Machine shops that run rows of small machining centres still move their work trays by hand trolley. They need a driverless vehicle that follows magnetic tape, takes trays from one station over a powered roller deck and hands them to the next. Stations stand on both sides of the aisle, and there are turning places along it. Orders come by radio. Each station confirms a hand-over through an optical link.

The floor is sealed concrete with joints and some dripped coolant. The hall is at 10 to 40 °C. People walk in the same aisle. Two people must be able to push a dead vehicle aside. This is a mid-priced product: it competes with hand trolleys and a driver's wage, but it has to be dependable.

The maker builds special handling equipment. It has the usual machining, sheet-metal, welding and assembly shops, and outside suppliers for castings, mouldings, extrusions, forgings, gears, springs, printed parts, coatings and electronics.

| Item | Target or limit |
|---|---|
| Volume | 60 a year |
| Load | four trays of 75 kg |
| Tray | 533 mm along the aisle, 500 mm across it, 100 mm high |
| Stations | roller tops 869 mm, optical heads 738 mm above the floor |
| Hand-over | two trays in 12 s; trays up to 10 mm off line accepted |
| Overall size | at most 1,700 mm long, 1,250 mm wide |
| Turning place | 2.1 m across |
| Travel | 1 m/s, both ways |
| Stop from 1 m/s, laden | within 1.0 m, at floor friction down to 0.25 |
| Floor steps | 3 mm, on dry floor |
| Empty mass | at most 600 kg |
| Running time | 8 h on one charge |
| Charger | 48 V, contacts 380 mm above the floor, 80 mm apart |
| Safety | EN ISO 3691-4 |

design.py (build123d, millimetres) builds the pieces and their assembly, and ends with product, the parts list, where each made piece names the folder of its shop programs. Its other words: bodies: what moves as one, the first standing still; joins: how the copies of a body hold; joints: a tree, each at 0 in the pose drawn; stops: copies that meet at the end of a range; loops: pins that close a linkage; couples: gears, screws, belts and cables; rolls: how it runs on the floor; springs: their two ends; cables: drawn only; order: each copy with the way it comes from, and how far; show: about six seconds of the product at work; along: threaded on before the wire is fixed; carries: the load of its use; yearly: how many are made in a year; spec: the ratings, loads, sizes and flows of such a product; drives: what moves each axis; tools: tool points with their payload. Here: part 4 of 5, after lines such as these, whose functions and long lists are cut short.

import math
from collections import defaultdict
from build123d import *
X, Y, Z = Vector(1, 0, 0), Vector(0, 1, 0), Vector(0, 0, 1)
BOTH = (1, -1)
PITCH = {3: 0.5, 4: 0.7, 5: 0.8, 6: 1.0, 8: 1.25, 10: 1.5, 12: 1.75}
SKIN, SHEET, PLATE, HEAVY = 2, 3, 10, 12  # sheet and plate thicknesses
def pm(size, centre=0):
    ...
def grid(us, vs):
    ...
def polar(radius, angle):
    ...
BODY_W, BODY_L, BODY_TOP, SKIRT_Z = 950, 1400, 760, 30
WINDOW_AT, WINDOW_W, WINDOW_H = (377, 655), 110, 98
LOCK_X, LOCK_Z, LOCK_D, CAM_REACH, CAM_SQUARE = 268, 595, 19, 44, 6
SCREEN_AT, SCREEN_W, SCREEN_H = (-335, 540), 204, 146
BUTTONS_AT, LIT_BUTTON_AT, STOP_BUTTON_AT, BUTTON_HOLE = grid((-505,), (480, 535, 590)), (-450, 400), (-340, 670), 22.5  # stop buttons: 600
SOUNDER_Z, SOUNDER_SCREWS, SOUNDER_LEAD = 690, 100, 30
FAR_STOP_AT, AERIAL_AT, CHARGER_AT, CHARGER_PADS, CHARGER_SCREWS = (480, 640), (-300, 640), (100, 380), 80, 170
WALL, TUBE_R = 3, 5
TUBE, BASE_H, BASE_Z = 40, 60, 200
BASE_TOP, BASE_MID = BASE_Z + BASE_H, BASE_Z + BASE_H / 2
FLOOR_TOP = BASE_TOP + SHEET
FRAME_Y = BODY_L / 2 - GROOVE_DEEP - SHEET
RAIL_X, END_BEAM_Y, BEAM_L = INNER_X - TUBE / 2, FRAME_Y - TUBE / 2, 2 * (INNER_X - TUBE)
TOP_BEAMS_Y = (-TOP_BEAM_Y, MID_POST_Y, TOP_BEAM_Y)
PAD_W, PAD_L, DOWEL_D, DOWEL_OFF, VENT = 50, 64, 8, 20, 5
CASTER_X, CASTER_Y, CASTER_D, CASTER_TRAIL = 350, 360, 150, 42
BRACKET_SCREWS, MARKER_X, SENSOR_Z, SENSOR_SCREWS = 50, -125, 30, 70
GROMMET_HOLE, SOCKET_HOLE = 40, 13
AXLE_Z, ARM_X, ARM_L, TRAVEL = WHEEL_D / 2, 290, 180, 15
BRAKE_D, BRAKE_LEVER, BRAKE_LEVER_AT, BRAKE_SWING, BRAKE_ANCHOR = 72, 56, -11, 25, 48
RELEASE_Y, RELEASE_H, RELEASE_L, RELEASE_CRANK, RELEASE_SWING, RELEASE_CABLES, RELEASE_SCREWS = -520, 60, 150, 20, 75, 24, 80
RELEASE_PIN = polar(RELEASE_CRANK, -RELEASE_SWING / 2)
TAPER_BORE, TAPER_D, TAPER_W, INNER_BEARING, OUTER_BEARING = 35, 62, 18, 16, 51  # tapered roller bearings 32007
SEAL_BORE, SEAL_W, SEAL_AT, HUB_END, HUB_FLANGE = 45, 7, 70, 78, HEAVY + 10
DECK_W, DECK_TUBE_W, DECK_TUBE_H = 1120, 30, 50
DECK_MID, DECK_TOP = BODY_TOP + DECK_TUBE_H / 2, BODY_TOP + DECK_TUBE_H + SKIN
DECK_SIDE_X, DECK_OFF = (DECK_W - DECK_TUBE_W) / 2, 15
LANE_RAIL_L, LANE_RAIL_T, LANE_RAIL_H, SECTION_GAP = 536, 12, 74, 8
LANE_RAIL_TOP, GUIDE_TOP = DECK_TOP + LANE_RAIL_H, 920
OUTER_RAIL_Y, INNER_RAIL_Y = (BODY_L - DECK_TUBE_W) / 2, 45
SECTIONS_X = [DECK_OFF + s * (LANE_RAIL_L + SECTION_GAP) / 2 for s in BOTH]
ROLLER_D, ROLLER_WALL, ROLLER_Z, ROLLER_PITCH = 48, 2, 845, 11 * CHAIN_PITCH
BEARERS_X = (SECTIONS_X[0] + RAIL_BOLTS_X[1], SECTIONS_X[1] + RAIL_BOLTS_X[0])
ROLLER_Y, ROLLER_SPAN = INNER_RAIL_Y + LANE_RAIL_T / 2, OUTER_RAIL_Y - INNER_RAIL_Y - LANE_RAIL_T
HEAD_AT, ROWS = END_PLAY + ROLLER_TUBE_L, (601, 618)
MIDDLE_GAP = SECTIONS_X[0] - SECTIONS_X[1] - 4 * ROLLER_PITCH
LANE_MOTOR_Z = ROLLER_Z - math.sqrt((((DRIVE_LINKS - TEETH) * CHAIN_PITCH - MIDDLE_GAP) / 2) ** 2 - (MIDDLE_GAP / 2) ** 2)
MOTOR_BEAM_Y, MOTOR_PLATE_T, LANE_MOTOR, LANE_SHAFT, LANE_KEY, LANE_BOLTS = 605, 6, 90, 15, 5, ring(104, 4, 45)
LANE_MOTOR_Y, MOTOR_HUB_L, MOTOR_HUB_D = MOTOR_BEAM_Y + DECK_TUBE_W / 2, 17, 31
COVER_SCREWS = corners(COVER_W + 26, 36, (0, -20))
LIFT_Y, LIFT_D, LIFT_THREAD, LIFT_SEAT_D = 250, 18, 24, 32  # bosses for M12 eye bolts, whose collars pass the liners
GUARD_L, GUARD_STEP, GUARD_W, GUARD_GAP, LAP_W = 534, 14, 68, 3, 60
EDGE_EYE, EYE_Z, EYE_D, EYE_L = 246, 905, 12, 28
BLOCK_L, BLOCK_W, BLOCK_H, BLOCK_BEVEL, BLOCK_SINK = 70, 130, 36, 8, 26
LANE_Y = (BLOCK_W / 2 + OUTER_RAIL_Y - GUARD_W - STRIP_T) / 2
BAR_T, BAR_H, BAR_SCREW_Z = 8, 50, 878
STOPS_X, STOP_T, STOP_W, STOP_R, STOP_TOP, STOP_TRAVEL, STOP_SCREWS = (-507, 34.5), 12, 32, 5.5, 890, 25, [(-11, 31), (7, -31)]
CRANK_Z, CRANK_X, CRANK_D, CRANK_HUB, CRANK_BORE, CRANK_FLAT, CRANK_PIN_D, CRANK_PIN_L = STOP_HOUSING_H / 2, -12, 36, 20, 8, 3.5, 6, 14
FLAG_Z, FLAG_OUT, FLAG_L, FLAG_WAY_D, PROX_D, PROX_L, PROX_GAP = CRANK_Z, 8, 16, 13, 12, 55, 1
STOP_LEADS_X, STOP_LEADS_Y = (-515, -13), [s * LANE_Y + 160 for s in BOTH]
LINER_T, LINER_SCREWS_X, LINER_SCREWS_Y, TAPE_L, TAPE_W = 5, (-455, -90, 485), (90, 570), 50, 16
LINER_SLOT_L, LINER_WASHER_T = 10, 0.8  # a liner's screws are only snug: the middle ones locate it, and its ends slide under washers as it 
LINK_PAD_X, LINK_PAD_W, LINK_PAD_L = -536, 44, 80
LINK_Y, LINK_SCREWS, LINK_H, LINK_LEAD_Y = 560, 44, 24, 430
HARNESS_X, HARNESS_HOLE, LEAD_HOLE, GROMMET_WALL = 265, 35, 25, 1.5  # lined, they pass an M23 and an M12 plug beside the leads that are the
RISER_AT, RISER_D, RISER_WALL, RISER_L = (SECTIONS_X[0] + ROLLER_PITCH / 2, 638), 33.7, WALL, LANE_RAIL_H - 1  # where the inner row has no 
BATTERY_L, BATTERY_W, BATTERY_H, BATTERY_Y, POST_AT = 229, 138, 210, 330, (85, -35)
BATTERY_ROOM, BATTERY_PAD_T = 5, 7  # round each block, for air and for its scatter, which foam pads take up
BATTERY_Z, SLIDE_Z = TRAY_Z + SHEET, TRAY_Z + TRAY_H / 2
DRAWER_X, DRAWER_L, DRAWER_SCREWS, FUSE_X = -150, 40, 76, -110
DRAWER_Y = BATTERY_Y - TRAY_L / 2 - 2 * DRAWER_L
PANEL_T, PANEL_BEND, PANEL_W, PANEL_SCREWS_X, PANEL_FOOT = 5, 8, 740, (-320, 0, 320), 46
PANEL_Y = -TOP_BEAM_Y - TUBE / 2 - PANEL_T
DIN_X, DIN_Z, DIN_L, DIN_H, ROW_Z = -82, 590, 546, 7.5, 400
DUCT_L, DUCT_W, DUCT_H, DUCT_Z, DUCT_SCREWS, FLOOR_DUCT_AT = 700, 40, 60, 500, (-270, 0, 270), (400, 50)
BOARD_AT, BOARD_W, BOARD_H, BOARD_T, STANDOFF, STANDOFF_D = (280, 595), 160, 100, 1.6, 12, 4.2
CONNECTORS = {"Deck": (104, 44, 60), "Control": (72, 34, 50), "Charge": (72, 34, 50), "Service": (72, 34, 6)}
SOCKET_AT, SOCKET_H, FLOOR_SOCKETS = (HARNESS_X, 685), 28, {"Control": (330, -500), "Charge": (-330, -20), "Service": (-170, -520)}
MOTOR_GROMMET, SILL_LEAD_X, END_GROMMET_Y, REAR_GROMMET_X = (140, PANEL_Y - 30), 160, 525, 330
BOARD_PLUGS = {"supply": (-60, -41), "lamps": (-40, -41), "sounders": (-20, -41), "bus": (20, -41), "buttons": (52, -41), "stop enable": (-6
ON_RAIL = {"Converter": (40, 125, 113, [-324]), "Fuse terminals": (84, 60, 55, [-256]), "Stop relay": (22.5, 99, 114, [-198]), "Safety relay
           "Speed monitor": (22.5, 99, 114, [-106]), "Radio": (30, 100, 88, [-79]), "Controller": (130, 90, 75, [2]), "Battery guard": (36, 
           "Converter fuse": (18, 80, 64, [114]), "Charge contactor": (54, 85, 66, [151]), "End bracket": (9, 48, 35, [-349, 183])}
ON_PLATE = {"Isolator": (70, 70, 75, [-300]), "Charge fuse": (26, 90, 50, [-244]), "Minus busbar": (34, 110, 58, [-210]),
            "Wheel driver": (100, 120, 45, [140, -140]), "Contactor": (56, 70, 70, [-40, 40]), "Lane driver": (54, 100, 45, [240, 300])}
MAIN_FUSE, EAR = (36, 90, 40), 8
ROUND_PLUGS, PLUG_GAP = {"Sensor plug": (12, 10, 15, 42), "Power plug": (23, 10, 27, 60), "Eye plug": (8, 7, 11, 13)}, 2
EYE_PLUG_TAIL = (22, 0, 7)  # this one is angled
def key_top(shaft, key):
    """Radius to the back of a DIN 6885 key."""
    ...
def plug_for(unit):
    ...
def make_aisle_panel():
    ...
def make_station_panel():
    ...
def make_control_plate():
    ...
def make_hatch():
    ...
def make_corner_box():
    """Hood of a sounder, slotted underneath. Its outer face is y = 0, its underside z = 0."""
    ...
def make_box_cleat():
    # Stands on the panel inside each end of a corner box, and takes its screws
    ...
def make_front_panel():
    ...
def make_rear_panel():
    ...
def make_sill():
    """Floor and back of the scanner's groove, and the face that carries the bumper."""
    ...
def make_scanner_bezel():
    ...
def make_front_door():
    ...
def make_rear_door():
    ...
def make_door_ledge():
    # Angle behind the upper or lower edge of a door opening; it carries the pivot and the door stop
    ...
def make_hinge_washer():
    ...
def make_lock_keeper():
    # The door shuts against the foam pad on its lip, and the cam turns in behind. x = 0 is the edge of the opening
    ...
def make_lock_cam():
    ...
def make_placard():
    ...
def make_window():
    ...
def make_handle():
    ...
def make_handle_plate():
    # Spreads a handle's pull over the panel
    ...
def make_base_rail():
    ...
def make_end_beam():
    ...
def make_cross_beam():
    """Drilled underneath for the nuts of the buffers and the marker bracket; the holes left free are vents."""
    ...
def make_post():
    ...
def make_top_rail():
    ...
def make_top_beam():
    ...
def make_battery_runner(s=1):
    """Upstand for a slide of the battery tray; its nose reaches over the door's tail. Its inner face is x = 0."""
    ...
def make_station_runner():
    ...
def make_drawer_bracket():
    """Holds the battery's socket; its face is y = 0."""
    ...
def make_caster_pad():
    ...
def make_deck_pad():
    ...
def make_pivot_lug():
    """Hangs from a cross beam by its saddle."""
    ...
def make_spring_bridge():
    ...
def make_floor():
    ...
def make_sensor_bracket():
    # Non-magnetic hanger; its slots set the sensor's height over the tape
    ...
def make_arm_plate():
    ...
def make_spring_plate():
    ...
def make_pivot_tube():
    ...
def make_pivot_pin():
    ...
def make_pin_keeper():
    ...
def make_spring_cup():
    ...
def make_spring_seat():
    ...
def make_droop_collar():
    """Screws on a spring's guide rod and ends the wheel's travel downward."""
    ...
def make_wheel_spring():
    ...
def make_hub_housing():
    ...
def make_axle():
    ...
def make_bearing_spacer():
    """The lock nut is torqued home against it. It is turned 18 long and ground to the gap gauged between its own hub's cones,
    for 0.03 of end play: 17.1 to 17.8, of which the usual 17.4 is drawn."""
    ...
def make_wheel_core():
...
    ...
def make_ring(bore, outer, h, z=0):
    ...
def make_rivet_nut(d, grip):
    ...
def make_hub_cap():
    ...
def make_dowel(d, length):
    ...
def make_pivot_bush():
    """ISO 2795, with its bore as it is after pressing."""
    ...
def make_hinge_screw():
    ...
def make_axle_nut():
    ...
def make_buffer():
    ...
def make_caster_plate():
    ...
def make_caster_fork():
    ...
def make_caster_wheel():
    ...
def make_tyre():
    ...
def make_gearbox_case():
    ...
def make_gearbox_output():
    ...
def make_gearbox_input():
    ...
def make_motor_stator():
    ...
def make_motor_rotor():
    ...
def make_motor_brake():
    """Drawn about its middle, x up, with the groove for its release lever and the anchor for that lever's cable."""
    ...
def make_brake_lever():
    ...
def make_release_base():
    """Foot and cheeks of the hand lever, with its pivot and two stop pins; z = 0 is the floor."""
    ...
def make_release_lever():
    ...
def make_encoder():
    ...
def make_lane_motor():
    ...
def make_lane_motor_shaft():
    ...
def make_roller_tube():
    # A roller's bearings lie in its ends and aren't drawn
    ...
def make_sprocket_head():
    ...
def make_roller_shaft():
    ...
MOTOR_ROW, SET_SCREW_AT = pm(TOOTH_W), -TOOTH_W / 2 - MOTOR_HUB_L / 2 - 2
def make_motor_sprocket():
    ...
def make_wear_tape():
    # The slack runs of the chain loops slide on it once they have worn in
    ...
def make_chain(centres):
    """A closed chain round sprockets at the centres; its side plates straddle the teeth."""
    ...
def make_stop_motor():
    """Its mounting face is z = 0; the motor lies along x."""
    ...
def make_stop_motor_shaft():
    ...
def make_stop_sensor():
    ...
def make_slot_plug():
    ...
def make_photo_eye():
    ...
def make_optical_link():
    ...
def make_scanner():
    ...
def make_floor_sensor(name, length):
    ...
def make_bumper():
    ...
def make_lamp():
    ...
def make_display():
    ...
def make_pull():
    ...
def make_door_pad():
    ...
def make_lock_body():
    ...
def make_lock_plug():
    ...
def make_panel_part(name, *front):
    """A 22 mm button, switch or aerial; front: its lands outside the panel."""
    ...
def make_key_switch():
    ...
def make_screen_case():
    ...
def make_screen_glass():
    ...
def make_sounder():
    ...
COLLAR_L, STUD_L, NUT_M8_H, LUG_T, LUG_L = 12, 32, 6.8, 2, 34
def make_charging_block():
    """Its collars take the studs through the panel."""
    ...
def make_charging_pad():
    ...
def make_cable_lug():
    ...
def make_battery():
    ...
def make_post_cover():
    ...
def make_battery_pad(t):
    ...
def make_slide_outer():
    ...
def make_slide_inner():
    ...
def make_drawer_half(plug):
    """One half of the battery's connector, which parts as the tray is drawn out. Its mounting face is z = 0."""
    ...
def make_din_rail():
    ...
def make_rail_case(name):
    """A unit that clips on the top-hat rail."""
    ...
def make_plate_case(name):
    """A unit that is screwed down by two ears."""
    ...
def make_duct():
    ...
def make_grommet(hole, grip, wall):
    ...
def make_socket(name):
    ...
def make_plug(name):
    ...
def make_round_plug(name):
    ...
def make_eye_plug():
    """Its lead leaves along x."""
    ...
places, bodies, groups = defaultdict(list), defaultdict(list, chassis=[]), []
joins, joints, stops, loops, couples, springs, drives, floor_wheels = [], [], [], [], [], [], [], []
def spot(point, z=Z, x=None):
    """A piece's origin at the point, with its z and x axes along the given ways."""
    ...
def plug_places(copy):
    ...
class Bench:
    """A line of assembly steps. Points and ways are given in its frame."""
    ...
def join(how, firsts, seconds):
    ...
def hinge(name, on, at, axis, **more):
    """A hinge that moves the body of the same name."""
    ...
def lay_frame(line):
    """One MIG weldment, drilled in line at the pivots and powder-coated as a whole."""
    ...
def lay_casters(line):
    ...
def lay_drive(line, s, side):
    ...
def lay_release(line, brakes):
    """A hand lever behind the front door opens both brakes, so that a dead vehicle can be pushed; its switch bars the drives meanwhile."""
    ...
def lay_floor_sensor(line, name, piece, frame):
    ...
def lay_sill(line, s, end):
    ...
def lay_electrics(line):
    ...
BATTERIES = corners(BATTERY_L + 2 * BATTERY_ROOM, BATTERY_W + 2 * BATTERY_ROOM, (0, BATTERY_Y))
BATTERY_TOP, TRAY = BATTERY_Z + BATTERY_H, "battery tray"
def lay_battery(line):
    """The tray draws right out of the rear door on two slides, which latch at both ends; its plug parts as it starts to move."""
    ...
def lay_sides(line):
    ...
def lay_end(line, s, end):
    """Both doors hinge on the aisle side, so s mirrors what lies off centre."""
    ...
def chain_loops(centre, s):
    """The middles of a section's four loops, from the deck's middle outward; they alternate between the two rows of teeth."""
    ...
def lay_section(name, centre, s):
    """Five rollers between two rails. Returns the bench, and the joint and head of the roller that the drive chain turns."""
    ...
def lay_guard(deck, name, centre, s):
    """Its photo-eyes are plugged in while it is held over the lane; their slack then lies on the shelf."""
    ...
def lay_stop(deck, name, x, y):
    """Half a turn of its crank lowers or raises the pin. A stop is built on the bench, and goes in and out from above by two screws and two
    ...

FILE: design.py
def lay_lane(deck, sheet, s, lane):
    joint, out, leads_y = f"{lane} lane", Y * s, STOP_LEADS_Y[s < 0]
    for y, way in ((INNER_RAIL_Y, out), (MOTOR_BEAM_Y, -out)):
        deck.one("Harness sleeve", spot(Vector(HARNESS_X, s * y, DECK_MID) + way * DECK_TUBE_W / 2, way), way, 40)
    deck.put("Lead sleeve", [spot((BEARERS_X[1] + DECK_TUBE_W / 2, y, DECK_MID), X) for y in (leads_y, s * LINK_LEAD_Y)], X, 40)
    deck.put("Lead grommet", [spot((x, y, DECK_TOP)) for x, y in grid(STOP_LEADS_X, [leads_y])], Z, 20)
    deck.one("Lead grommet", spot((RISER_AT[0], s * RISER_AT[1], DECK_TOP)), -Z, 20)
    join("glue", [sheet], deck.put("Wear tape", [spot((x, y, DECK_TOP)) for centre in SECTIONS_X for x, y in chain_loops(centre, s)], Z, 20))
    deck.rivet_nuts(sheet, 4, [(x, y, DECK_TOP) for x, y in liner_screws(s)], Z, SKIN)
    deck.one(f"{lane.title()} liner", spot((0, 0, DECK_TOP)), Z, 20)
    deck.put("Washer M4", [spot((x, y, DECK_TOP + LINER_T)) for x, y in liner_screws(s)], Z, 20)
    deck.screws("ISO7380", 4, 16, [(x, y, DECK_TOP + LINER_T + LINER_WASHER_T) for x, y in liner_screws(s)], Z)
    for x, name in zip(STOPS_X, ("gate", "divider")):
        lay_stop(deck, f"{lane} {name}", x, s * LANE_Y)
    on_motor = lambda y, u=0, v=0: (DECK_OFF + u, s * y, LANE_MOTOR_Z + v)
    motor = deck.step([deck.place(piece, spot(on_motor(LANE_MOTOR_Y), out, x), body) for piece, x, body in (("Lane motor", X, None), ("Lane motor shaft", -Z, joint))], -out, 50)
    deck.plug_in(motor[:1])
    plate_face = LANE_MOTOR_Y + MOTOR_PLATE_T
    deck.put("Washer M8", [spot(on_motor(plate_face, u, v), out) for u, v in LANE_BOLTS], out, 20)
    deck.screws("ISO4017", 8, 20, [on_motor(plate_face + 1.6, u, v) for u, v in LANE_BOLTS], out)  # a spanner reaches them beside the chain
    row = ROLLER_Y + ROWS[0]
    sprocket = deck.one("Motor sprocket", spot(on_motor(row), out, -Z), out, 40, joint)
    deck.screws("ISO4026", 5, 6, [on_motor(row + SET_SCREW_AT, 0, -key_top(LANE_SHAFT, LANE_KEY) - 6)], -Z, joint)
    deck.one("Nut M6", spot((DECK_OFF, s * MOTOR_BEAM_Y, DECK_TOP)))
    deck.screws("ISO4017", 6, 80, [on_motor(MOTOR_BEAM_Y, 0, LANE_MOTOR / 2 + 80)], Z)
    firsts = []
    for centre, name in zip(SECTIONS_X, ("aisle", "station")):
        section, first = lay_section(f"{lane} {name}", centre, s)
        deck.fit(f"{lane} {name} section", section, Z, 100)
        firsts.append(first)
    deck.screws("ISO4762", 6, 16, [(x, s * y, DECK_TOP - SKIN - WALL) for x, y in grid(RAIL_BOLTS_ACROSS, (INNER_RAIL_Y, OUTER_RAIL_Y))], -Z, deep=DECK_TUBE_H)
    chain = deck.in_place("Drive chain", spot(on_motor(row), -Y), "threaded")
    deck.one("Chain cover", spot(on_motor(plate_face), x=X * s), -Z, 180)
    deck.screws("ISO4762", 5, 8, [on_motor(plate_face + SKIN, u, v) for u, v in COVER_SCREWS], out)
    deck.one("Lead shelf", spot((0, s * OUTER_RAIL_Y, LANE_RAIL_TOP + SKIN / 2), Z * s), Z, 20)
    deck.one("Lead grommet", spot((RISER_AT[0], s * RISER_AT[1], LANE_RAIL_TOP + SKIN)), Z, 20)
    for centre, name in zip(SECTIONS_X, ("aisle", "station")):
        lay_guard(deck, f"{lane} {name}", centre, s)
    couples.extend({"follows": roller, "drive": joint, "ratio": 1, "between": [head, sprocket], "belt": chain} for roller, head in firsts)
    hinge(joint, "chassis", on_motor(LANE_MOTOR_Y), Y)
    # 90 W at 3000 rpm through 50:1; 60 rpm gives 0.15 m/s on the rollers; a full lane asks about 3 N m, and 7 N m while the rollers slip under a stopped tray
    drives.append({"joint": joint, "by": motor, "rated": 10, "peak": 15, "speed": 360, "brake": True})
    link = deck.one("Optical link", spot((LINK_PAD_X, s * LINK_Y, BODY_TOP - PLATE), x=X * s), -Z, 30)
    deck.screws("ISO4762", 4, 30, [(LINK_PAD_X, y, BODY_TOP - PLATE - LINK_H) for y in pm(LINK_SCREWS, s * LINK_Y)], -Z)
    deck.plug_in([link])


def lay_deck(line):
    deck = Bench()
    bearers = [deck.one("Deck bearer", spot((x, 0, DECK_MID), x=Y)) for x in BEARERS_X]
    beams = deck.put("Deck beam", [spot((DECK_OFF, s * y, DECK_MID)) for y in (MOTOR_BEAM_Y, INNER_RAIL_Y) for s in BOTH])
    for s, beam in zip(BOTH, beams):
        join("weld", [beam], [deck.one("Motor plate", spot((DECK_OFF, s * LANE_MOTOR_Y, LANE_MOTOR_Z), Y * s, -X * s), Y * s, 20)])
    ends = [deck.one(piece, spot((0, -s * OUTER_RAIL_Y, DECK_MID), x=X * s)) for s, piece in zip(BOTH, ("Deck end", "Rear deck end"))]
    sides = deck.put("Deck side", [spot((s * DECK_SIDE_X, 0, DECK_MID), x=Y * s) for s in BOTH])
    join("weld", bearers, beams + ends)
    join("weld", ends, sides)
    for x, bearer in zip(BEARERS_X, bearers):
        join("weld", [bearer], deck.put("Crush tube", [spot((x, y, BODY_TOP + WALL)) for y in TOP_BEAMS_Y]))
        join("weld", [bearer], deck.put("Lifting boss", [spot((x, y, BODY_TOP + WALL)) for y in pm(2 * LIFT_Y)]))
    for s, motor_beam, inner_beam in zip(BOTH, beams, beams[2:]):
        under_sheet = lambda x, t: spot((x, s * LANE_Y, DECK_TOP - SKIN - t / 2))
        join("weld", [deck.one("Gate plate", under_sheet(STOPS_X[0], HEAVY))], [sides[1], bearers[1]])
        join("weld", [deck.one("Divider plate" if s > 0 else "Front divider plate", under_sheet(STOPS_X[1], PLATE))], [motor_beam, inner_beam])
    join("weld", sides[1:], deck.put("Link pad", [spot((LINK_PAD_X, s * LINK_Y, BODY_TOP - PLATE)) for s in BOTH], -Z, 20))
    sheet = deck.one("Deck sheet", spot((0, 0, DECK_TOP - SKIN)))
    join("weld", [sheet], ends + sides + bearers + beams)
    join("weld", deck.put("Lead riser", [spot((RISER_AT[0], s * RISER_AT[1], DECK_TOP)) for s in BOTH], Z, 20), [sheet])
    for s, motor_beam in zip(BOTH, beams):
        deck.rivet_nuts(motor_beam, 6, [(DECK_OFF, s * MOTOR_BEAM_Y, DECK_TOP)], Z, SKIN + WALL)
    lay_lane(deck, sheet, -1, "front")
    lay_lane(deck, sheet, 1, "rear")
    deck.put("Centre cover", [spot((x, 0, LANE_RAIL_TOP)) for x in SECTIONS_X])
    blocks = [x + dx for x in SECTIONS_X for dx in BLOCKS_X]
    deck.put("Guide block", [spot((x, 0, LANE_RAIL_TOP + SKIN)) for x in blocks])
    deck.screws("ISO4762", 4, 35, [(x, y, LANE_RAIL_TOP + SKIN + BLOCK_SINK) for x, y in grid(blocks, pm(2 * INNER_RAIL_Y))], Z)
    rail_end = SECTIONS_X[0] + LANE_RAIL_L / 2
    deck.one("Stop bar", spot((rail_end + BAR_T / 2, 0, GUIDE_TOP - BAR_H / 2), x=Y), X, 20)
    deck.screws("ISO7380", 5, 20, [(rail_end + BAR_T, y, BAR_SCREW_Z) for y in BAR_SCREWS_Y], X)
    line.fit("deck", deck, Z, 200)
    line.put("Washer M10", [spot((x, y, DECK_TOP)) for x, y in DECK_BOLTS], Z, 120)
    line.screws("ISO4762", 10, 65, [(x, y, DECK_TOP + 2) for x, y in DECK_BOLTS], Z)


ENDS = ((1, "front"), (-1, "rear"))
line = Bench()
lay_frame(line)
lay_casters(line)
brake_levers = [lay_drive(line, 1, "aisle"), lay_drive(line, -1, "station")]
lay_floor_sensor(line, "marker hanger", "Marker reader", spot((MARKER_X, CASTER_Y, 0)))
for hand, end_name in ENDS:
    lay_floor_sensor(line, f"{end_name} hanger", "Guide sensor", spot((0, -hand * END_BEAM_Y, 0), x=X * hand))
    lay_sill(line, hand, end_name)
lay_electrics(line)
lay_release(line, brake_levers)
lay_battery(line)
lay_sides(line)
for hand, end_name in ENDS:
    lay_end(line, hand, end_name)
lay_deck(line)


# ======== Electrics
# 48 V, 55 Ah: four blocks in series, 31 A at rated power and 60 A at the peak, on 10 mm2. The 60 A main fuse sits on the tray, 0.25 m from the plus post.
#   Plus: main fuse, battery connector, isolator, two contactors in series, wheel drivers. Minus: battery connector, busbar, a lead to each user.
#   Between isolator and contactors branch off the converter, through its 10 A fuse and the battery guard, and the charging pads, through their 40 A fuse.
#   Both pads stay dead until the controller closes the two-pole charge contactor at a charger, to which it drives at 48 V.
#   The guard cuts the converter off after 60 s under 46 V, or when the key switch on the aisle side is off; the contactors then drop, the brakes close, and 2 mA are left.
#   The service socket behind the front door lies on the 40 A fuse ahead of the charge contactor: a hand charger fills a flat battery with nothing else alive.
# 24 V, 10 A and 15 A for 3 s: converter, fused terminals. Feeds the safety relay, controller, radio, IO board, the wheel drivers' logic and the lane drivers.
#   One lane runs at a time, after its stops have moved: 8 A in all, 11 A as it starts.
# 5 V, 0.1 A: made on the IO board.
# Wheel motors (13 A, 26 A peak): a cable each from their wheel driver, through a floor grommet, with a loop for the arm's travel.
# Wheel encoders: the same way to the speed monitor, which passes their signals on to the drivers, and each wheel's speed and direction to the safety relay.
# Wheel brakes (0.5 A): fed only through the safety relay's contacts, so that they close whenever it trips or loses its supply.
# Lane motors (5 A, 8 A peak) with Hall sensors and brakes: one cable each from their lane driver, through the deck connector.
# Stop motors (1.1 A): switched by the IO board, from a rail of their own that is fed only through the stop relay's contacts. Their Hall pulses go to the controller.
# Lamps and sounders: switched by the IO board, optical links and push buttons: its inputs, with a 0.3 A fuse for each lane and one for the buttons.
# Controller: CAN to the four drivers, guide sensors and marker reader; RS-485 to the IO board and display; Ethernet to the radio, touch screen,
#   safety relay and scanners. It slows down on the scanners' warning fields, and has no say over their protective fields.
# Safety relay: each device has a two-channel input of its own (12 of 16), and feeds on the relay's cable.
#   Outputs (9 of 12): two contactors, torque of the four drivers, two brakes, stop relay. It checks the stop relay's feedback contact before each start.
#   Stop buttons and bumpers: drop all nine, and so cut all eight drives, until the lit button resets it.
#   Scanners' protective fields: drop all but the contactors; it goes on by itself 2 s after the way is clear.
#   It chooses each end's field, over the safe bus in that scanner's cable, from the measured speed toward that end: 0.25 m to 0.15 m/s, 0.5 m to 0.5 m/s, else 1.2 m.
#   Over 1.05 m/s, on an encoder's fault, or if a scanner doesn't confirm its field, it trips as for a stop button.
#   Brake release lever, service socket and stop sensors: no travel while the lever is pulled, a charger is plugged in, or a pin isn't up.
#   The controller reads every input, and asks it to open the brakes.
cables = []
RED, BLUE, BLACK, GREY, ORANGE, YELLOW_LEAD, GREEN = "#b01812 rubber", "#1c3f94 rubber", "black rubber", "grey rubber", "#e0701a rubber", "#d8b800 rubber", "#1d6b3a rubber"
HEAVY_LEAD = 6.5


def cable(d, finish, *path, body="chassis", first=(), last=()):
    """A cable along straights, bent to 3.5 diameters at each corner. first and last: the bodies that its points at each end ride on."""
    points = [Vector(p) for p in path]
    riders = [*first, *[body] * (len(points) - len(first) - len(last)), *last]
    ways = [(b - a).normalized() for a, b in zip(points, points[1:])]
    through = [[riders[0], points[0], ways[0]]]
    for on, p, a, b in zip(riders[1:], points[1:], ways, ways[1:]):
        reach = 3.5 * d * math.tan(math.radians(a.get_angle(b)) / 2)
        through += [[on, p - a * reach, a], [on, p + b * reach, b]] if reach > 0.5 else [[on, p, b]]
    through.append([riders[-1], points[-1], ways[-1]])
    cables.append({"d": d, "finish": finish, "through": [[on, [round(c, 2) for c in p], [round(c, 3) for c in way]] for on, p, way in through]})


def terminal(name, x, out, lower=False):
    """A point on the side of a case that faces the duct, or on its underside, out from the plate."""
    z = DIN_Z - ON_RAIL[name][1] / 2 if name in ON_RAIL else ROW_Z + ON_PLATE[name][1] / 2 * (-1 if lower else 1)
    return [Vector(x, PANEL_Y - out, z)]


FREE_TERMINALS = {"Safety relay": iter(grid((-180, -160, -140, -120), range(12, 56, 8))), "Controller": iter(grid((-40, 0, 40), range(14, 58, 10)))}


def spare(name):
    """The next free terminal of the safety relay or the controller."""
    return terminal(name, *next(FREE_TERMINALS[name]))


def lead(copy, socket=0):
    """Where a cable, having passed through its plug, meets a unit's socket."""
    return [(plug_places(copy)[socket] * Pos(0, 0, ROUND_PLUGS[plug_for(copy.split("-")[0])][1] - PLUG_GAP)).position]


def plug(name, pin=0, out=52):
    """From a connector on the IO board, out and ready to turn."""
    pad = Vector(BOARD_AT[0] + BOARD_PLUGS[name][0] + pin, PANEL_Y + PANEL_T - STANDOFF - BOARD_T, BOARD_AT[1] + BOARD_PLUGS[name][1])
    return [pad, Vector(pad.X, PANEL_Y - out, pad.Z)]


def moved(path, *legs):
    """The path, carried on by legs such as {"z": 500}."""
    path = [Vector(p) for p in path]
    for leg in legs:
        point = Vector(*(leg.get(axis, c) for axis, c in zip("xyz", path[-1])))
        path += [point] if point != path[-1] else []
    return path


def in_duct(start, end, level=0):
    return [*moved(start, {"z": DUCT_Z + level}), *moved(end, {"z": DUCT_Z + level})[::-1]]


def out_of_duct(start, side, lane):
    """Along the plate's duct and out of one end, to stand over the floor duct."""
    return moved(start, {"z": DUCT_Z - 12 + 6 * (lane % 5)}, {"x": side * (FLOOR_DUCT_AT[0] - 12 + 6 * (lane % 5))})


def to_floor(start, side, z):
    """Along the plate's duct and down between a contactor and a wheel driver."""
    return moved(start, {"z": DUCT_Z - 6}, {"x": side * 80}, {"z": z})


def to_rear(start, side, lane, y):
    return moved(out_of_duct(start, side, lane), {"z": FLOOR_TOP + 24 + 8 * (lane // 5)}, {"y": y})


def wire_battery():
    top, fuse_top, plug_y, plug_top = BATTERY_TOP + 8, BATTERY_TOP + SHEET + MAIN_FUSE[2], DRAWER_Y + 1.4 * DRAWER_L, SLIDE_Z + 18
    (_, front), (x, rear) = BATTERIES[0], BATTERIES[3]
    inner, outer, front, rear = x - POST_AT[0], x + POST_AT[0], front + POST_AT[1], rear - POST_AT[1]
    for colour, a, b, high in ((BLACK, (-inner, front, top), (inner, front, top), 40), (BLACK, (outer, front, top), (outer, rear, top), 40), (BLACK, (inner, rear, top), (-inner, rear, top), 40),
                               (RED, (-outer, front, top), (FUSE_X - 30, BATTERY_Y, fuse_top), 60), (RED, (FUSE_X + 30, BATTERY_Y, fuse_top), (DRAWER_X + 12, plug_y, plug_top), 70),
                               (BLACK, (-outer, rear, top), (DRAWER_X - 12, plug_y, plug_top), 80)):
        cable(HEAVY_LEAD, colour, a, (*a[:2], top + high), (*b[:2], top + high), b, body=TRAY)
    for k, (colour, end) in enumerate(((RED, terminal("Isolator", -300, 20, True)), (BLACK, terminal("Minus busbar", -210, 36, True)))):
        down = moved([(DRAWER_X + 12 - 24 * k, DRAWER_Y + 0.6 * DRAWER_L, plug_top)], {"z": plug_top + 50}, {"x": -330, "y": 50 + 20 * k}, {"z": FLOOR_TOP + 42 + 8 * k})
        cable(HEAVY_LEAD, colour, *moved(down, {"x": -FLOOR_DUCT_AT[0] - 4 - 8 * k}, {"y": end[0].Y}, {"x": end[0].X}), *end)


def wire_power():
    x, y = FLOOR_SOCKETS["Charge"]
    for k, (colour, pad) in enumerate(zip((RED, BLACK), pm(CHARGER_PADS, CHARGER_AT[0]))):
        pin, lug = y - 10 + 20 * k, (COLLAR_L + NUT_M8_H + 4 - BODY_W / 2, pad, CHARGER_AT[1] + LUG_L)
        cable(HEAVY_LEAD, colour, *moved(to_rear(terminal("Charge contactor", 160, 36 + 10 * k), -1, 2 + k, pin), {"x": x - 14}))
        cable(HEAVY_LEAD, colour, *moved([lug], {"z": 480 + 20 * k}, {"x": x, "y": pin}, {"z": FLOOR_TOP + SOCKET_H + CONNECTORS["Charge"][2]}))
    for d, colour, start, end, level in (
            (HEAVY_LEAD, RED, terminal("Isolator", -320, 52), terminal("Contactor", -60, 52), 8),
            (HEAVY_LEAD, RED, terminal("Contactor", -20, 52), terminal("Contactor", 40, 52), 8),
            (HEAVY_LEAD, RED, terminal("Contactor", 60, 38), terminal("Wheel driver", 120, 38), 8),
            (HEAVY_LEAD, RED, terminal("Contactor", 60, 30), terminal("Wheel driver", -100, 30), 13),
            (HEAVY_LEAD, BLACK, terminal("Minus busbar", -200, 21), terminal("Wheel driver", 160, 21), 13),
            (HEAVY_LEAD, BLACK, terminal("Minus busbar", -220, 30), terminal("Wheel driver", -160, 30), 8),
            (HEAVY_LEAD, BLACK, terminal("Minus busbar", -200, 45), terminal("Charge contactor", 140, 45), 0),
            (HEAVY_LEAD, RED, terminal("Isolator", -300, 14), terminal("Charge fuse", -240, 14), 8),
            (HEAVY_LEAD, RED, terminal("Charge fuse", -240, 38), terminal("Charge contactor", 140, 26), 0),
            (3.5, RED, terminal("Contactor", -60, 43), terminal("Converter fuse", 119, 43), 0),
            (3.5, RED, terminal("Converter fuse", 119, 34), terminal("Battery guard", 80, 34), 4),
            (3.5, RED, terminal("Battery guard", 80, 50), terminal("Converter", -320, 43), 4),
            (3.5, BLACK, terminal("Minus busbar", -200, 54), terminal("Battery guard", 100, 54), -6),
            (3.5, BLACK, terminal("Minus busbar", -220, 50), terminal("Converter", -320, 50), 0),
            (3.5, BLUE, terminal("Converter", -320, 26), terminal("Fuse terminals", -280, 26), -6),
            (3.5, BLACK, terminal("Converter", -320, 18), terminal("Fuse terminals", -280, 18), -6)):
        cable(d, colour, *in_duct(start, end, level))
    (x, y), z = FLOOR_SOCKETS["Service"], FLOOR_TOP + SOCKET_H / 2
    for e, colour, start in ((-1, RED, terminal("Charge fuse", -244, 20, True)), (1, BLACK, terminal("Minus busbar", -220, 20, True))):
        cable(HEAVY_LEAD, colour, *moved(start, {"z": z}, {"y": y + 10 * e}, {"x": x - 14}))
    cable(4, YELLOW_LEAD, *moved(to_floor(spare("Safety relay"), -1, z), {"y": y}, {"x": x + 14}))  # the pilot contacts


def wire_plate():
    """Two-core supplies, then the buses and the safety outputs."""
    fed = [spare("Safety relay"), spare("Controller"), terminal("Radio", -80, 22), plug("supply", out=45),
           terminal("Wheel driver", -140, 12), terminal("Wheel driver", 140, 17), terminal("Lane driver", 220, 22), terminal("Lane driver", 280, 27)]
    for k, end in enumerate(fed):
        cable(4.5, BLUE, *in_duct(terminal("Fuse terminals", -260 + 20 * (k // 4), 12 + 7 * (k % 4)), end, -12 + 3 * k))
    buses = [(spare("Controller"), end) for end in (terminal("Radio", -80, 48), terminal("Charge contactor", 160, 16), plug("bus", out=42), terminal("Wheel driver", -120, 40), spare("Safety relay"))]
    buses += [(terminal("Wheel driver", -120, 12), terminal("Wheel driver", 120, 12)), (terminal("Wheel driver", 180, 14), terminal("Lane driver", 240, 14)),
              (terminal("Lane driver", 260, 14), terminal("Lane driver", 300, 14))]
    for k, (start, end) in enumerate(buses):
        cable(4, GREY, *in_duct(start, end, -10 + 5 * (k % 5)))
    for k, end in enumerate((terminal("Contactor", -40, 56), terminal("Contactor", 20, 47), terminal("Wheel driver", -100, 18), terminal("Wheel driver", 100, 18),
                             terminal("Lane driver", 220, 34), terminal("Lane driver", 280, 38))):
        cable(4, YELLOW_LEAD, *in_duct(spare("Safety relay"), end, -12 + 4 * k))
    cable(4, YELLOW_LEAD, *in_duct(spare("Safety relay"), terminal("Stop relay", -200, 20), 12))
    cable(4, YELLOW_LEAD, *in_duct(spare("Safety relay"), terminal("Speed monitor", -100, 54), 12))
    cable(4.5, BLUE, *in_duct(terminal("Stop relay", -200, 52), plug("stop enable"), 12))
    (x, z), half = SOCKET_AT, CONNECTORS["Deck"][0] / 2 - 9
    for k, driver in enumerate((260, 320)):
        cable(8, ORANGE, *moved(terminal("Lane driver", driver, 23 - 9 * k), {"z": DUCT_Z + 12}, {"x": PANEL_W / 2 + 18}, {"z": z - 8 + 16 * k}, {"x": x + half}))
    cable(5, GREY, *moved(plug("stop motors", out=25), {"z": z - 19}))
    cable(4, GREY, *moved(plug("deck sensors", out=25), {"x": x + 30, "z": z - 19}))
    for k, (colour, unit) in enumerate(((GREY, "Controller"), (YELLOW_LEAD, "Safety relay"))):  # the stop motors' pulses, and the stop sensors
        cable(4, colour, *moved(spare(unit), {"z": DUCT_Z + 4}, {"x": 198, "y": PANEL_Y - 36 - 6 * k}, {"z": z - 8 + 16 * k}, {"x": x - half, "y": PANEL_Y - 16}))


def wire_wheels():
    x, y = MOTOR_GROMMET
    for number, (s, side) in enumerate(((1, "aisle"), (-1, "station")), 1):
        arm = f"{side} arm"
        from_driver = lambda shift: terminal("Wheel driver", s * (x + shift), PANEL_Y - y, True)
        from_relay = moved(to_floor(spare("Safety relay"), s, FLOOR_TOP + 30), {"x": s * (x - 2), "y": y})
        from_monitor = moved(to_floor(terminal("Speed monitor", -100, 40 + 6 * s), s, FLOOR_TOP + 40), {"x": s * (x - 10), "y": y})
        cable(5, GREEN, *in_duct(terminal("Speed monitor", -100, 20 + 6 * s), terminal("Wheel driver", s * 180, 26), -12))
        for d, colour, start, unit in ((9, ORANGE, from_driver(8), "Motor stator"), (4, YELLOW_LEAD, from_relay, "Motor brake"), (5, GREEN, from_monitor, "Motor encoder")):
            end = lead(f"{unit}-{number}")
            loop = [{"z": BASE_Z - 30}, {"y": 20 - CASTER_Y}, {"x": end[0].X, "y": -ARM_L - 70, "z": AXLE_Z - 15}]
            cable(d, colour, *moved(start, *loop), *moved(end, {"y": 20 - ARM_L})[::-1], last=[arm] * 2)
        # The Bowden cable of the brake's hand release
        on_brake = lambda u, v: (places["Motor brake"][number - 1] * Pos(u, v, BRAKE_LEVER_AT)).position
        pin = (s * RELEASE_CABLES / 2, RELEASE_Y + RELEASE_PIN[0], FLOOR_TOP + RELEASE_H + RELEASE_PIN[1] - 3)
        anchor = on_brake(BRAKE_LEVER, BRAKE_ANCHOR)
        sheath = moved([pin], {"z": FLOOR_TOP + 22}, {"z": BASE_Z - 40}, {"y": -CASTER_Y}, {"x": anchor.X, "y": -ARM_L - 50, "z": AXLE_Z + 30}, {"y": -110, "z": anchor.Z})
        cable(5, BLACK, *sheath, anchor, on_brake(*polar(BRAKE_LEVER, 6 - BRAKE_SWING / 2)), first=["release"], last=[arm, arm, f"{side} brake"])
    run = to_floor(spare("Safety relay"), -1, FLOOR_TOP + 34)
    cable(4, YELLOW_LEAD, *run, *moved(lead("Release base-1"), {"y": RELEASE_Y - 95}, {"x": run[-1].X})[::-1])


def wire_ends():
    down_rear = lambda start, lane, x: moved(to_rear(start, 1, lane, END_GROMMET_Y), {"x": REAR_GROMMET_X + 12 - 6 * lane}, {"z": BASE_MID - 16 + 6 * lane}, {"x": x})
    for number, s in enumerate(BOTH, 1):
        under = lambda shift: {"x": s * (SILL_LEAD_X + shift), "y": -s * END_GROMMET_Y}
        scanner = lambda socket, shift: moved(lead(f"Scanner-{number}", socket), {"x": s * (SILL_LEAD_X + shift)}, under(shift))
        tails = [("Safety relay", YELLOW_LEAD, scanner(0, 7)), ("Safety relay", YELLOW_LEAD, moved(lead(f"Bumper-{number}"), under(0))),
                 ("Controller", GREY, scanner(1, -7)), ("Controller", GREY, moved(lead(f"Guide sensor-{number}"), {"z": 170}, under(-13)))]
        for k, (unit, colour, tail) in enumerate(tails):
            run = moved(to_floor(spare(unit), 1, FLOOR_TOP + 44 + 6 * k), {"x": tail[-1].X, "y": tail[-1].Y}) if s > 0 else down_rear(spare(unit), k, tail[-1].X)
            cable(4, colour, *run, *tail[::-1])
    cable(4, GREY, *down_rear(spare("Controller"), 4, MARKER_X), *moved(lead("Marker reader-1"), {"z": 160}, {"y": END_GROMMET_Y})[::-1])
    for k in range(4):
        start, end = plug("lamps", 2.5 * k - 3.75, 34 + 5 * k), lead(f"Lamp-{k + 1}")
        s, level = math.copysign(1, end[0].Y), end[0].Z + 48.5
        turn = s * (FRAME_Y + 24 + 5 * (k % 2))
        run = to_rear(start, 1, 10 + k, turn) if s > 0 else moved(out_of_duct(start, 1, k), {"z": level}, {"y": turn})
        cable(4, BLACK, *run, *moved(end, {"z": level}, {"y": turn})[::-1])
    for number, s in enumerate(BOTH, 1):
        start, end = plug("sounders", 2.5 * s, 40 + 5 * s), lead(f"Sounder-{number}")
        run = to_rear(start, 1, 8, end[0].Y) if s > 0 else moved(out_of_duct(start, 1, 3), {"y": end[0].Y})
        cable(4, BLACK, *moved(run, {"z": SOUNDER_Z}), *end)
    cable(4, GREY, *moved(out_of_duct(spare("Controller"), 1, 0), {"z": WINDOW_AT[1]}), *moved(lead("Display-1"), {"y": -END_GROMMET_Y})[::-1])


def wire_sides():
    """The screen, the buttons and the key switch share one plug; the aerial's own lead plugs into the radio."""
    back, (x, y) = BODY_W / 2 + SKIN - 48, FLOOR_SOCKETS["Control"]
    for k, (d, colour, start) in enumerate(((5, GREY, spare("Controller")), (6, GREY, plug("buttons", -11, 34)), (4, YELLOW_LEAD, spare("Safety relay")), (3.5, RED, terminal("Battery guard", 100, 14)))):
        cable(d, colour, *moved(out_of_duct(start, 1, 2 + k), {"z": FLOOR_TOP + 16}, {"y": y + 18 - 12 * k}, {"x": x + 14}))
    from_plug = lambda k: [(x, y - 20 + 8 * k, FLOOR_TOP + SOCKET_H + CONNECTORS["Control"][2])]
    for k, (v, z) in enumerate([*BUTTONS_AT[::-1], LIT_BUTTON_AT]):
        cable(3, GREY, *moved(from_plug(k), {"z": z}, {"x": back - 40, "y": v}, {"x": back}))
    cable(3, YELLOW_LEAD, *moved(from_plug(4), {"z": LIT_BUTTON_AT[1] - 6}, {"x": back - 40, "y": LIT_BUTTON_AT[0]}, {"x": back}))  # the lit button's reset contact
    cable(5, GREY, *moved(from_plug(5), {"z": SCREEN_AT[1]}, {"x": back - 20}, {"y": SCREEN_AT[0]}, {"x": back + 12}))
    run = moved(out_of_duct(spare("Safety relay"), 1, 1), {"y": STOP_BUTTON_AT[0]}, {"x": PANEL_W / 2 - 10}, {"z": STOP_BUTTON_AT[1]})
    cable(4, YELLOW_LEAD, *run, *lead("Stop button-2"))
    cable(4, YELLOW_LEAD, *moved(to_rear(spare("Safety relay"), -1, 10, FAR_STOP_AT[0]), {"x": 10 - PANEL_W / 2}, {"z": FAR_STOP_AT[1]}), *lead("Stop button-1"))
    cable(3, BLACK, *moved(out_of_duct(terminal("Radio", -80, 56), -1, 3), {"z": AERIAL_AT[1]}, {"y": AERIAL_AT[0]}, {"x": SKIN - back}))


def wire_deck():
    """One harness, made up beforehand, with a plug at every end. From the deck's plug it is threaded along the row of holes in the beams, the lane motors' plugs first."""
    for number, s in enumerate((-1, 1), 1):
        def harness(k, y):
            u, v = polar(12, 45 * k + 11 * s) if k else (0, 0)
            return moved([(HARNESS_X + u, PANEL_Y - (72 + 1.6 * k if y > PANEL_Y else 48 - 1.6 * k), SOCKET_AT[1] + 22)], {"z": DECK_MID + v}, {"y": y})

        end = lead(f"Lane motor-{number}")
        cable(8, ORANGE, *moved(harness(0, end[0].Y), {"z": end[0].Z}), *end)
        for k, hole in enumerate(STOP_LEADS_X):
            for j, (colour, unit) in enumerate(((BLACK, "Stop motor"), (YELLOW_LEAD, "Stop sensor"))):
                end, y = lead(f"{unit}-{2 * number - 1 + k}"), STOP_LEADS_Y[s < 0] + 3 - 6 * j
                run = moved(harness(1 + 2 * k + j, y), {"x": 100, "z": DECK_MID + 8 * k}, {"x": hole}, {"z": end[0].Z})
                cable(4, colour, *run, *moved(end, {"y": STOP_LEADS_Y[s < 0] - 22})[::-1])
        end = lead(f"Optical link-{number}")
        cable(4, GREY, *moved(harness(5, s * LINK_LEAD_Y), {"x": 0, "z": DECK_MID}, {"x": -BODY_W / 2 - 25}, {"z": end[0].Z}, {"x": end[0].X}), *end)
        lying, far = LANE_RAIL_TOP + SKIN + 1.6, s * (OUTER_RAIL_Y - GUARD_STEP - 9)
        for k, place in enumerate(places["Eye plug"][3 * number - 3:3 * number]):
            end, y = (place * Pos(0, 0, EYE_PLUG_TAIL[2])).position, s * (RISER_AT[1] + 3.5 * (k - 1))
            run = moved(harness(6 + k, y), {"x": RISER_AT[0]}, {"z": lying + 3}, {"x": RISER_AT[0] - 40, "z": lying})
            if place.x_axis.direction.X < 0:
                run = moved(run, {"x": end.X - 100}, {"y": far, "z": EYE_Z + 5}, {"x": end.X - 45, "y": end.Y, "z": end.Z})
            else:
                run = moved(run, *({"x": -45 * n, "y": (y, far)[n % 2]} for n in range(5)), {"x": end.X + 100}, {"x": end.X + 45, "y": end.Y, "z": end.Z})
            cable(3, GREY, *run, end)


for wire in (wire_battery, wire_power, wire_plate, wire_wheels, wire_ends, wire_sides, wire_deck):
    wire()


def copies(piece, shape):
    return [place * shape for place in places[piece]]


if __name__ == "__main__":
    assembly = Compound(children=[
        *copies("Base rail", make_base_rail()),  # Base rail
        *copies("End beam", make_end_beam()),  # End beam
        *copies("Cross beam", make_cross_beam()),  # Cross beam
        *copies("Caster pad", make_caster_pad()),  # Caster pad
        *copies("Pivot lug", make_pivot_lug()),  # Pivot lug
        *copies("Spring bridge", make_spring_bridge()),  # Spring bridge
        *copies("Floor", make_floor()),  # Floor
        *copies("Battery runner", make_battery_runner()),  # Battery runner
        *copies("Station runner", make_station_runner()),  # Station runner
        *copies("Drawer bracket", make_drawer_bracket()),  # Drawer bracket
        *copies("Post", make_post()),  # Post
        *copies("Top rail", make_top_rail()),  # Top rail
        *copies("Top beam", make_top_beam()),  # Top beam
        *copies("Deck pad", make_deck_pad()),  # Deck pad
        *copies("Rivet nut M5 grip 3", make_rivet_nut(5, 3)),  # Rivet nut M5 grip 3
        *copies("Rivet nut M6 grip 3", make_rivet_nut(6, 3)),  # Rivet nut M6 grip 3
        *copies("Rivet nut M4 grip 3", make_rivet_nut(4, 3)),  # Rivet nut M4 grip 3
        *copies("Dowel", make_dowel(DOWEL_D, 20)),  # Dowel
        *copies("Caster plate", make_caster_plate()),  # Caster plate
        *copies("Caster fork", make_caster_fork()),  # Caster fork
        *copies("Caster wheel", make_caster_wheel()),  # Caster wheel
        *copies("Hub housing", make_hub_housing()),  # Hub housing
        *copies("Wheel bearing cup", make_ring(47.2, TAPER_D, TAPER_W)),  # Wheel bearing cup
        *copies("Wheel bearing cone", make_ring(TAPER_BORE, 47, TAPER_W)),  # Wheel bearing cone
        *copies("Shaft seal", make_ring(SEAL_BORE, TAPER_D, SEAL_W)),  # Shaft seal
        *copies("Axle", make_axle()),  # Axle
        *copies("Bearing spacer", make_bearing_spacer()),  # Bearing spacer
        *copies("Axle nut", make_axle_nut()),  # Axle nut
        *copies("Hub cap", make_hub_cap()),  # Hub cap
        *copies("Arm plate", make_arm_plate()),  # Arm plate
        *copies("Pivot tube", make_pivot_tube()),  # Pivot tube
        *copies("Spring plate", make_spring_plate()),  # Spring plate
        *copies("Pivot bush", make_pivot_bush()),  # Pivot bush
        *copies("Gearbox case", make_gearbox_case()),  # Gearbox case
        *copies("Gearbox output", make_gearbox_output()),  # Gearbox output
        *copies("Gearbox input", make_gearbox_input()),  # Gearbox input
        *copies("Motor stator", make_motor_stator()),  # Motor stator
        *copies("Motor rotor", make_motor_rotor()),  # Motor rotor
        *copies("Motor brake", make_motor_brake()),  # Motor brake
        *copies("Brake lever", make_brake_lever()),  # Brake lever
        *copies("Motor encoder", make_encoder()),  # Motor encoder
        *copies("Wheel core", make_wheel_core()),  # Wheel core
        *copies("Tyre", make_tyre()),  # Tyre
        *copies("Spring seat", make_spring_seat()),  # Spring seat
        *copies("Wheel spring", make_wheel_spring()),  # Wheel spring
        *copies("Spring cup", make_spring_cup()),  # Spring cup
        *copies("Buffer", make_buffer()),  # Buffer
        *copies("Lock nut M12", make_nut(12, 18, 10.8, 3.6)),  # Lock nut M12
        *copies("Pivot pin", make_pivot_pin()),  # Pivot pin
        *copies("Pin keeper", make_pin_keeper()),  # Pin keeper
        *copies("Droop collar", make_droop_collar()),  # Droop collar
        *copies("Jam nut M12", make_nut(12, 18, 6)),  # Jam nut M12
        *copies("Power plug", make_round_plug("Power plug")),  # Power plug
        *copies("Sensor plug", make_round_plug("Sensor plug")),  # Sensor plug
        *copies("Sensor bracket", make_sensor_bracket()),  # Sensor bracket
        *copies("Marker reader", make_floor_sensor("Marker reader", 100)),  # Marker reader
        *copies("Guide sensor", make_floor_sensor("Guide sensor", 180)),  # Guide sensor
        *copies("Sill", make_sill()),  # Sill
        *copies("Scanner", make_scanner()),  # Scanner
        *copies("Scanner bezel", make_scanner_bezel()),  # Scanner bezel

        *copies("Bumper", make_bumper()),  # Bumper
        *copies("Electrical plate", make_electrical_plate()),  # Electrical plate
        *copies("Standoff", make_ring(3, STANDOFF_D, STANDOFF)),  # Standoff
        *copies("DIN rail", make_din_rail()),  # DIN rail
        *copies("Duct", make_duct()),  # Duct
        *copies("Isolator", make_plate_case("Isolator")),  # Isolator
        *copies("Charge fuse", make_plate_case("Charge fuse")),  # Charge fuse
        *copies("Minus busbar", make_plate_case("Minus busbar")),  # Minus busbar
        *copies("Main fuse", make_plate_case("Main fuse")),  # Main fuse
        *copies("Wheel driver", make_plate_case("Wheel driver")),  # Wheel driver
        *copies("Contactor", make_plate_case("Contactor")),  # Contactor
        *copies("Lane driver", make_plate_case("Lane driver")),  # Lane driver
        *copies("Converter", make_rail_case("Converter")),  # Converter
        *copies("Fuse terminals", make_rail_case("Fuse terminals")),  # Fuse terminals
        *copies("Safety relay", make_rail_case("Safety relay")),  # Safety relay
        *copies("Stop relay", make_rail_case("Stop relay")),  # Stop relay
        *copies("Speed monitor", make_rail_case("Speed monitor")),  # Speed monitor
        *copies("Battery guard", make_rail_case("Battery guard")),  # Battery guard
        *copies("Controller", make_rail_case("Controller")),  # Controller
        *copies("Converter fuse", make_rail_case("Converter fuse")),  # Converter fuse
        *copies("Radio", make_rail_case("Radio")),  # Radio
        *copies("Charge contactor", make_rail_case("Charge contactor")),  # Charge contactor
        *copies("End bracket", make_rail_case("End bracket")),  # End bracket
        *copies("IO board", make_io_board()),  # IO board
        *copies("Deck socket", make_socket("Deck")),  # Deck socket
        *copies("Deck plug", make_plug("Deck")),  # Deck plug
        *copies("Control socket", make_socket("Control")),  # Control socket
        *copies("Control plug", make_plug("Control")),  # Control plug
        *copies("Charge socket", make_socket("Charge")),  # Charge socket
        *copies("Charge plug", make_plug("Charge")),  # Charge plug
        *copies("Service socket", make_socket("Service")),  # Service socket
        *copies("Grommet", make_grommet(GROMMET_HOLE, SHEET, 3)),  # Grommet
        *copies("Release base", make_release_base()),  # Release base
        *copies("Release lever", make_release_lever()),  # Release lever
        *copies("Battery tray", make_battery_tray()),  # Battery tray
        *copies("Slide outer", make_slide_outer()),  # Slide outer
        *copies("Slide inner", make_slide_inner()),  # Slide inner
        *copies("Battery plug", make_drawer_half(plug=True)),  # Battery plug
        *copies("Battery socket", make_drawer_half(plug=False)),  # Battery socket
        *copies("Nut M6", make_nut(6, 10, 5.2)),  # Nut M6
        *copies("Battery", make_battery()),  # Battery
        *copies("Battery pad", make_battery_pad(BATTERY_PAD_T)),  # Battery pad
        *copies("Battery spacer", make_battery_pad(BATTERY_PAD_T + BATTERY_ROOM)),  # Battery spacer
        *copies("Post cover", make_post_cover()),  # Post cover
        *copies("Clamp bar", make_clamp_bar()),  # Clamp bar
        *copies("Lock nut M6", make_nut(6, 10, 5.2, 1.8)),  # Lock nut M6
        *copies("Aisle panel", make_aisle_panel()),  # Aisle panel
        *copies("Corner box", make_corner_box()),  # Corner box
        *copies("Box cleat", make_box_cleat()),  # Box cleat
        *copies("Rivet nut M4 grip 2", make_rivet_nut(4, 2)),  # Rivet nut M4 grip 2
        *copies("Sounder", make_sounder()),  # Sounder
        *copies("Station panel", make_station_panel()),  # Station panel
        *copies("Stop button", make_panel_part("Stop button", (30, 12), (20, 20), (40, 36))),  # Stop button
        *copies("Panel nut", make_nut(22, 27, 6)),  # Panel nut
        *copies("Aerial", make_panel_part("Aerial", (46, 18))),  # Aerial
        *copies("Charging block", make_charging_block()),  # Charging block
        *copies("Charging pad", make_charging_pad()),  # Charging pad
        *copies("Cable lug", make_cable_lug()),  # Cable lug
        *copies("Nut M8", make_nut(8, 13, NUT_M8_H)),  # Nut M8
        *copies("Control plate", make_control_plate()),  # Control plate
        *copies("Screen case", make_screen_case()),  # Screen case
        *copies("Screen glass", make_screen_glass()),  # Screen glass
        *copies("Push button", make_panel_part("Push button", (30, 10), (22, 13))),  # Push button
        *copies("Key switch", make_key_switch()),  # Key switch
        *copies("Lit button", make_panel_part("Lit button", (30, 10), (24, 18))),  # Lit button
        *copies("Hatch", make_hatch()),  # Hatch
        *copies("Pull", make_pull()),  # Pull
        *copies("Front door", make_front_door()),  # Front door
        *copies("Placard", make_placard()),  # Placard
        *copies("Lock body", make_lock_body()),  # Lock body
        *copies("Lock plug", make_lock_plug()),  # Lock plug
        *copies("Lock ring", make_nut(LOCK_D, 24, 4)),  # Lock ring
        *copies("Front panel", make_front_panel()),  # Front panel
        *copies("Door ledge", make_door_ledge()),  # Door ledge
        *copies("Lock keeper", make_lock_keeper()),  # Lock keeper
        *copies("Door pad", make_door_pad()),  # Door pad
        *copies("Lamp", make_lamp()),  # Lamp
        *copies("Handle", make_handle()),  # Handle
        *copies("Handle plate", make_handle_plate()),  # Handle plate
        *copies("Window", make_window()),  # Window
        *copies("Display", make_display()),  # Display
        *copies("Nut M4", make_nut(4, 7, 3.2)),  # Nut M4
        *copies("Hinge washer", make_hinge_washer()),  # Hinge washer
        *copies("Hinge screw", make_hinge_screw()),  # Hinge screw
        *copies("Lock nut M5", make_nut(5, 8, 4.7, 1.5)),  # Lock nut M5
        *copies("Lock nut M8", make_nut(8, 13, 6.8, 2.4)),  # Lock nut M8
        *copies("Lock cam", make_lock_cam()),  # Lock cam
        *copies("Rear door", make_rear_door()),  # Rear door
        *copies("Rear panel", make_rear_panel()),  # Rear panel
        *copies("Deck bearer", make_deck_bearer()),  # Deck bearer
        *copies("Deck beam", make_deck_beam()),  # Deck beam
        *copies("Motor plate", make_motor_plate()),  # Motor plate
        *copies("Deck end", make_deck_end()),  # Deck end
        *copies("Rear deck end", make_rear_deck_end()),  # Rear deck end
        *copies("Deck side", make_deck_side()),  # Deck side
        *copies("Crush tube", make_crush_tube()),  # Crush tube
        *copies("Lifting boss", make_lifting_boss()),  # Lifting boss
        *copies("Gate plate", make_gate_plate()),  # Gate plate
        *copies("Divider plate", make_divider_plate()),  # Divider plate
        *copies("Front divider plate", make_front_divider_plate()),  # Front divider plate
        *copies("Link pad", make_link_pad()),  # Link pad
        *copies("Deck sheet", make_deck_sheet()),  # Deck sheet
        *copies("Lead riser", make_lead_riser()),  # Lead riser
        *copies("Rivet nut M6 grip 5", make_rivet_nut(6, 5)),  # Rivet nut M6 grip 5
        *copies("Harness sleeve", make_grommet(HARNESS_HOLE, DECK_TUBE_W, GROMMET_WALL)),  # Harness sleeve
        *copies("Lead sleeve", make_grommet(LEAD_HOLE, DECK_TUBE_W, GROMMET_WALL)),  # Lead sleeve
        *copies("Lead grommet", make_grommet(LEAD_HOLE, SKIN, GROMMET_WALL)),  # Lead grommet
        *copies("Wear tape", make_wear_tape()),  # Wear tape
        *copies("Front liner", make_front_liner()),  # Front liner
        *copies("Rear liner", make_rear_liner()),  # Rear liner
        *copies("Stop motor", make_stop_motor()),  # Stop motor
        *copies("Stop motor shaft", make_stop_motor_shaft()),  # Stop motor shaft
        *copies("Stop crank", make_stop_crank()),  # Stop crank
        *copies("Crank pin", make_dowel(CRANK_PIN_D, CRANK_PIN_L)),  # Crank pin
        *copies("Stop sensor", make_stop_sensor()),  # Stop sensor
        *copies("Sensor nut", make_nut(PROX_D, 18, 6)),  # Sensor nut
        *copies("Stop pin", make_stop_pin()),  # Stop pin
        *copies("Pin flag", make_dowel(DOWEL_D, FLAG_L)),  # Pin flag
        *copies("Stop housing", make_stop_housing()),  # Stop housing
        *copies("Lane motor", make_lane_motor()),  # Lane motor
        *copies("Lane motor shaft", make_lane_motor_shaft()),  # Lane motor shaft
        *copies("Washer M4", make_ring(4.3, 9, LINER_WASHER_T)),  # Washer M4
        *copies("Washer M8", make_ring(8.4, 16, 1.6)),  # Washer M8
        *copies("Motor sprocket", make_motor_sprocket()),  # Motor sprocket
        *copies("Lane rail", make_lane_rail()),  # Lane rail
        *copies("Roller tube", make_roller_tube()),  # Roller tube
        *copies("Sprocket head", make_sprocket_head()),  # Sprocket head
        *copies("Roller shaft", make_roller_shaft()),  # Roller shaft
        *copies("Chain loop", make_chain(grid(pm(ROLLER_PITCH), [0]))),  # Chain loop
        *copies("Lead shelf", make_lead_shelf()),  # Lead shelf
        *copies("Chain guard", make_chain_guard()),  # Chain guard
        *copies("Guard end", make_guard_end()),  # Guard end
        *copies("Guard lap", make_guard_lap()),  # Guard lap
        *copies("Slot plug", make_slot_plug()),  # Slot plug
        *copies("Photo eye", make_photo_eye()),  # Photo eye
        *copies("Eye nut", make_nut(EYE_D, 18, 6)),  # Eye nut
        *copies("Eye plug", make_eye_plug()),  # Eye plug
        *copies("Guide strip", make_guide_strip()),  # Guide strip
        *copies("Drive chain", make_chain([(0, 0), *grid(pm(MIDDLE_GAP)[::-1], [ROLLER_Z - LANE_MOTOR_Z])])),  # Drive chain
        *copies("Chain cover", make_chain_cover()),  # Chain cover
        *copies("Optical link", make_optical_link()),  # Optical link
        *copies("Centre cover", make_centre_cover()),  # Centre cover
        *copies("Guide block", make_guide_block()),  # Guide block
        *copies("Stop bar", make_stop_bar()),  # Stop bar
        *copies("Washer M10", make_ring(10.5, 20, 2)),  # Washer M10
        *copies("Countersunk screw M4x25", make_screw("ISO10642", 4, 25)),  # Countersunk screw M4x25
        *copies("Hex bolt M6x80", make_screw("ISO4017", 6, 80)),  # Hex bolt M6x80
        *copies("Hex bolt M8x20", make_screw("ISO4017", 8, 20)),  # Hex bolt M8x20
        *copies("Hex bolt M10x16", make_screw("ISO4017", 10, 16)),  # Hex bolt M10x16
        *copies("Hex bolt M12x200", make_screw("ISO4017", 12, 200)),  # Hex bolt M12x200
        *copies("Set screw M4x6", make_screw("ISO4026", 4, 6)),  # Set screw M4x6
        *copies("Set screw M5x6", make_screw("ISO4026", 5, 6)),  # Set screw M5x6
        *copies("Cap screw M3x6", make_screw("ISO4762", 3, 6)),  # Cap screw M3x6
        *copies("Cap screw M4x6", make_screw("ISO4762", 4, 6)),  # Cap screw M4x6
        *copies("Cap screw M4x8", make_screw("ISO4762", 4, 8)),  # Cap screw M4x8
        *copies("Cap screw M4x10", make_screw("ISO4762", 4, 10)),  # Cap screw M4x10
        *copies("Cap screw M4x30", make_screw("ISO4762", 4, 30)),  # Cap screw M4x30
        *copies("Cap screw M4x35", make_screw("ISO4762", 4, 35)),  # Cap screw M4x35
        *copies("Cap screw M5x8", make_screw("ISO4762", 5, 8)),  # Cap screw M5x8
        *copies("Cap screw M5x12", make_screw("ISO4762", 5, 12)),  # Cap screw M5x12
        *copies("Cap screw M6x12", make_screw("ISO4762", 6, 12)),  # Cap screw M6x12
        *copies("Cap screw M6x16", make_screw("ISO4762", 6, 16)),  # Cap screw M6x16
        *copies("Cap screw M6x20", make_screw("ISO4762", 6, 20)),  # Cap screw M6x20
        *copies("Cap screw M6x55", make_screw("ISO4762", 6, 55)),  # Cap screw M6x55
        *copies("Cap screw M8x12", make_screw("ISO4762", 8, 12)),  # Cap screw M8x12
        *copies("Cap screw M8x20", make_screw("ISO4762", 8, 20)),  # Cap screw M8x20
        *copies("Cap screw M8x35", make_screw("ISO4762", 8, 35)),  # Cap screw M8x35
        *copies("Cap screw M10x65", make_screw("ISO4762", 10, 65)),  # Cap screw M10x65
        *copies("Button screw M4x8", make_screw("ISO7380", 4, 8)),  # Button screw M4x8
        *copies("Button screw M4x12", make_screw("ISO7380", 4, 12)),  # Button screw M4x12
        *copies("Button screw M4x16", make_screw("ISO7380", 4, 16)),  # Button screw M4x16
        *copies("Button screw M5x12", make_screw("ISO7380", 5, 12)),  # Button screw M5x12
        *copies("Button screw M5x16", make_screw("ISO7380", 5, 16)),  # Button screw M5x16
        *copies("Button screw M5x20", make_screw("ISO7380", 5, 20)),  # Button screw M5x20
        *copies("Button screw M6x10", make_screw("ISO7380", 6, 10)),  # Button screw M6x10
        *copies("Button screw M8x20", make_screw("ISO7380", 8, 20)),  # Button screw M8x20
        *copies("Threaded rod M6x235", make_screw("ROD", 6, 235)),  # Threaded rod M6x235
    ])


def made(material, finish, *names):
    return {name: {"folder": name.lower().replace(" ", "_"), "material": material, "finish": finish} for name in names}


def bought(name, finish, material, grams, *threads):
    return {"bought": name, "finish": finish, "material": material, "grams": grams, **({"threads": [t for some in threads for t in some]} if threads else {})}


def tapped(d, points, z0, z1, pitch=None, male=False):
    return [{"male": male, "d": d, "pitch": pitch or PITCH[d], "from": [x, y, z0], "to": [x, y, z1]} for x, y in points]


YELLOW, CENTRE = "#f9c900 paint", [(0, 0)]
STEEL, SOFT_SHEET, TURNING, ALLOY = "mild steel S235", "steel DC01", "free-cutting steel 11SMnPb30", "aluminium 6061-T6"
CASTER = "swivel caster 150 mm, polyurethane on iron, sealed ball bearings, 300 kg"
GEARBOX = "planetary gearbox 90 frame, 30:1, splined shaft DIN 5480 W22"
MOTOR = "brushless servo motor 48 V 500 W 3000 rpm, 80 frame, with 24 V 1.6 N m spring brake, hand release and keyed sin/cos safety encoder of 1024 lines"
LANE_GEARMOTOR = "brushless gear motor 24 V 90 W, 50:1, with Hall sensors and holding brake"
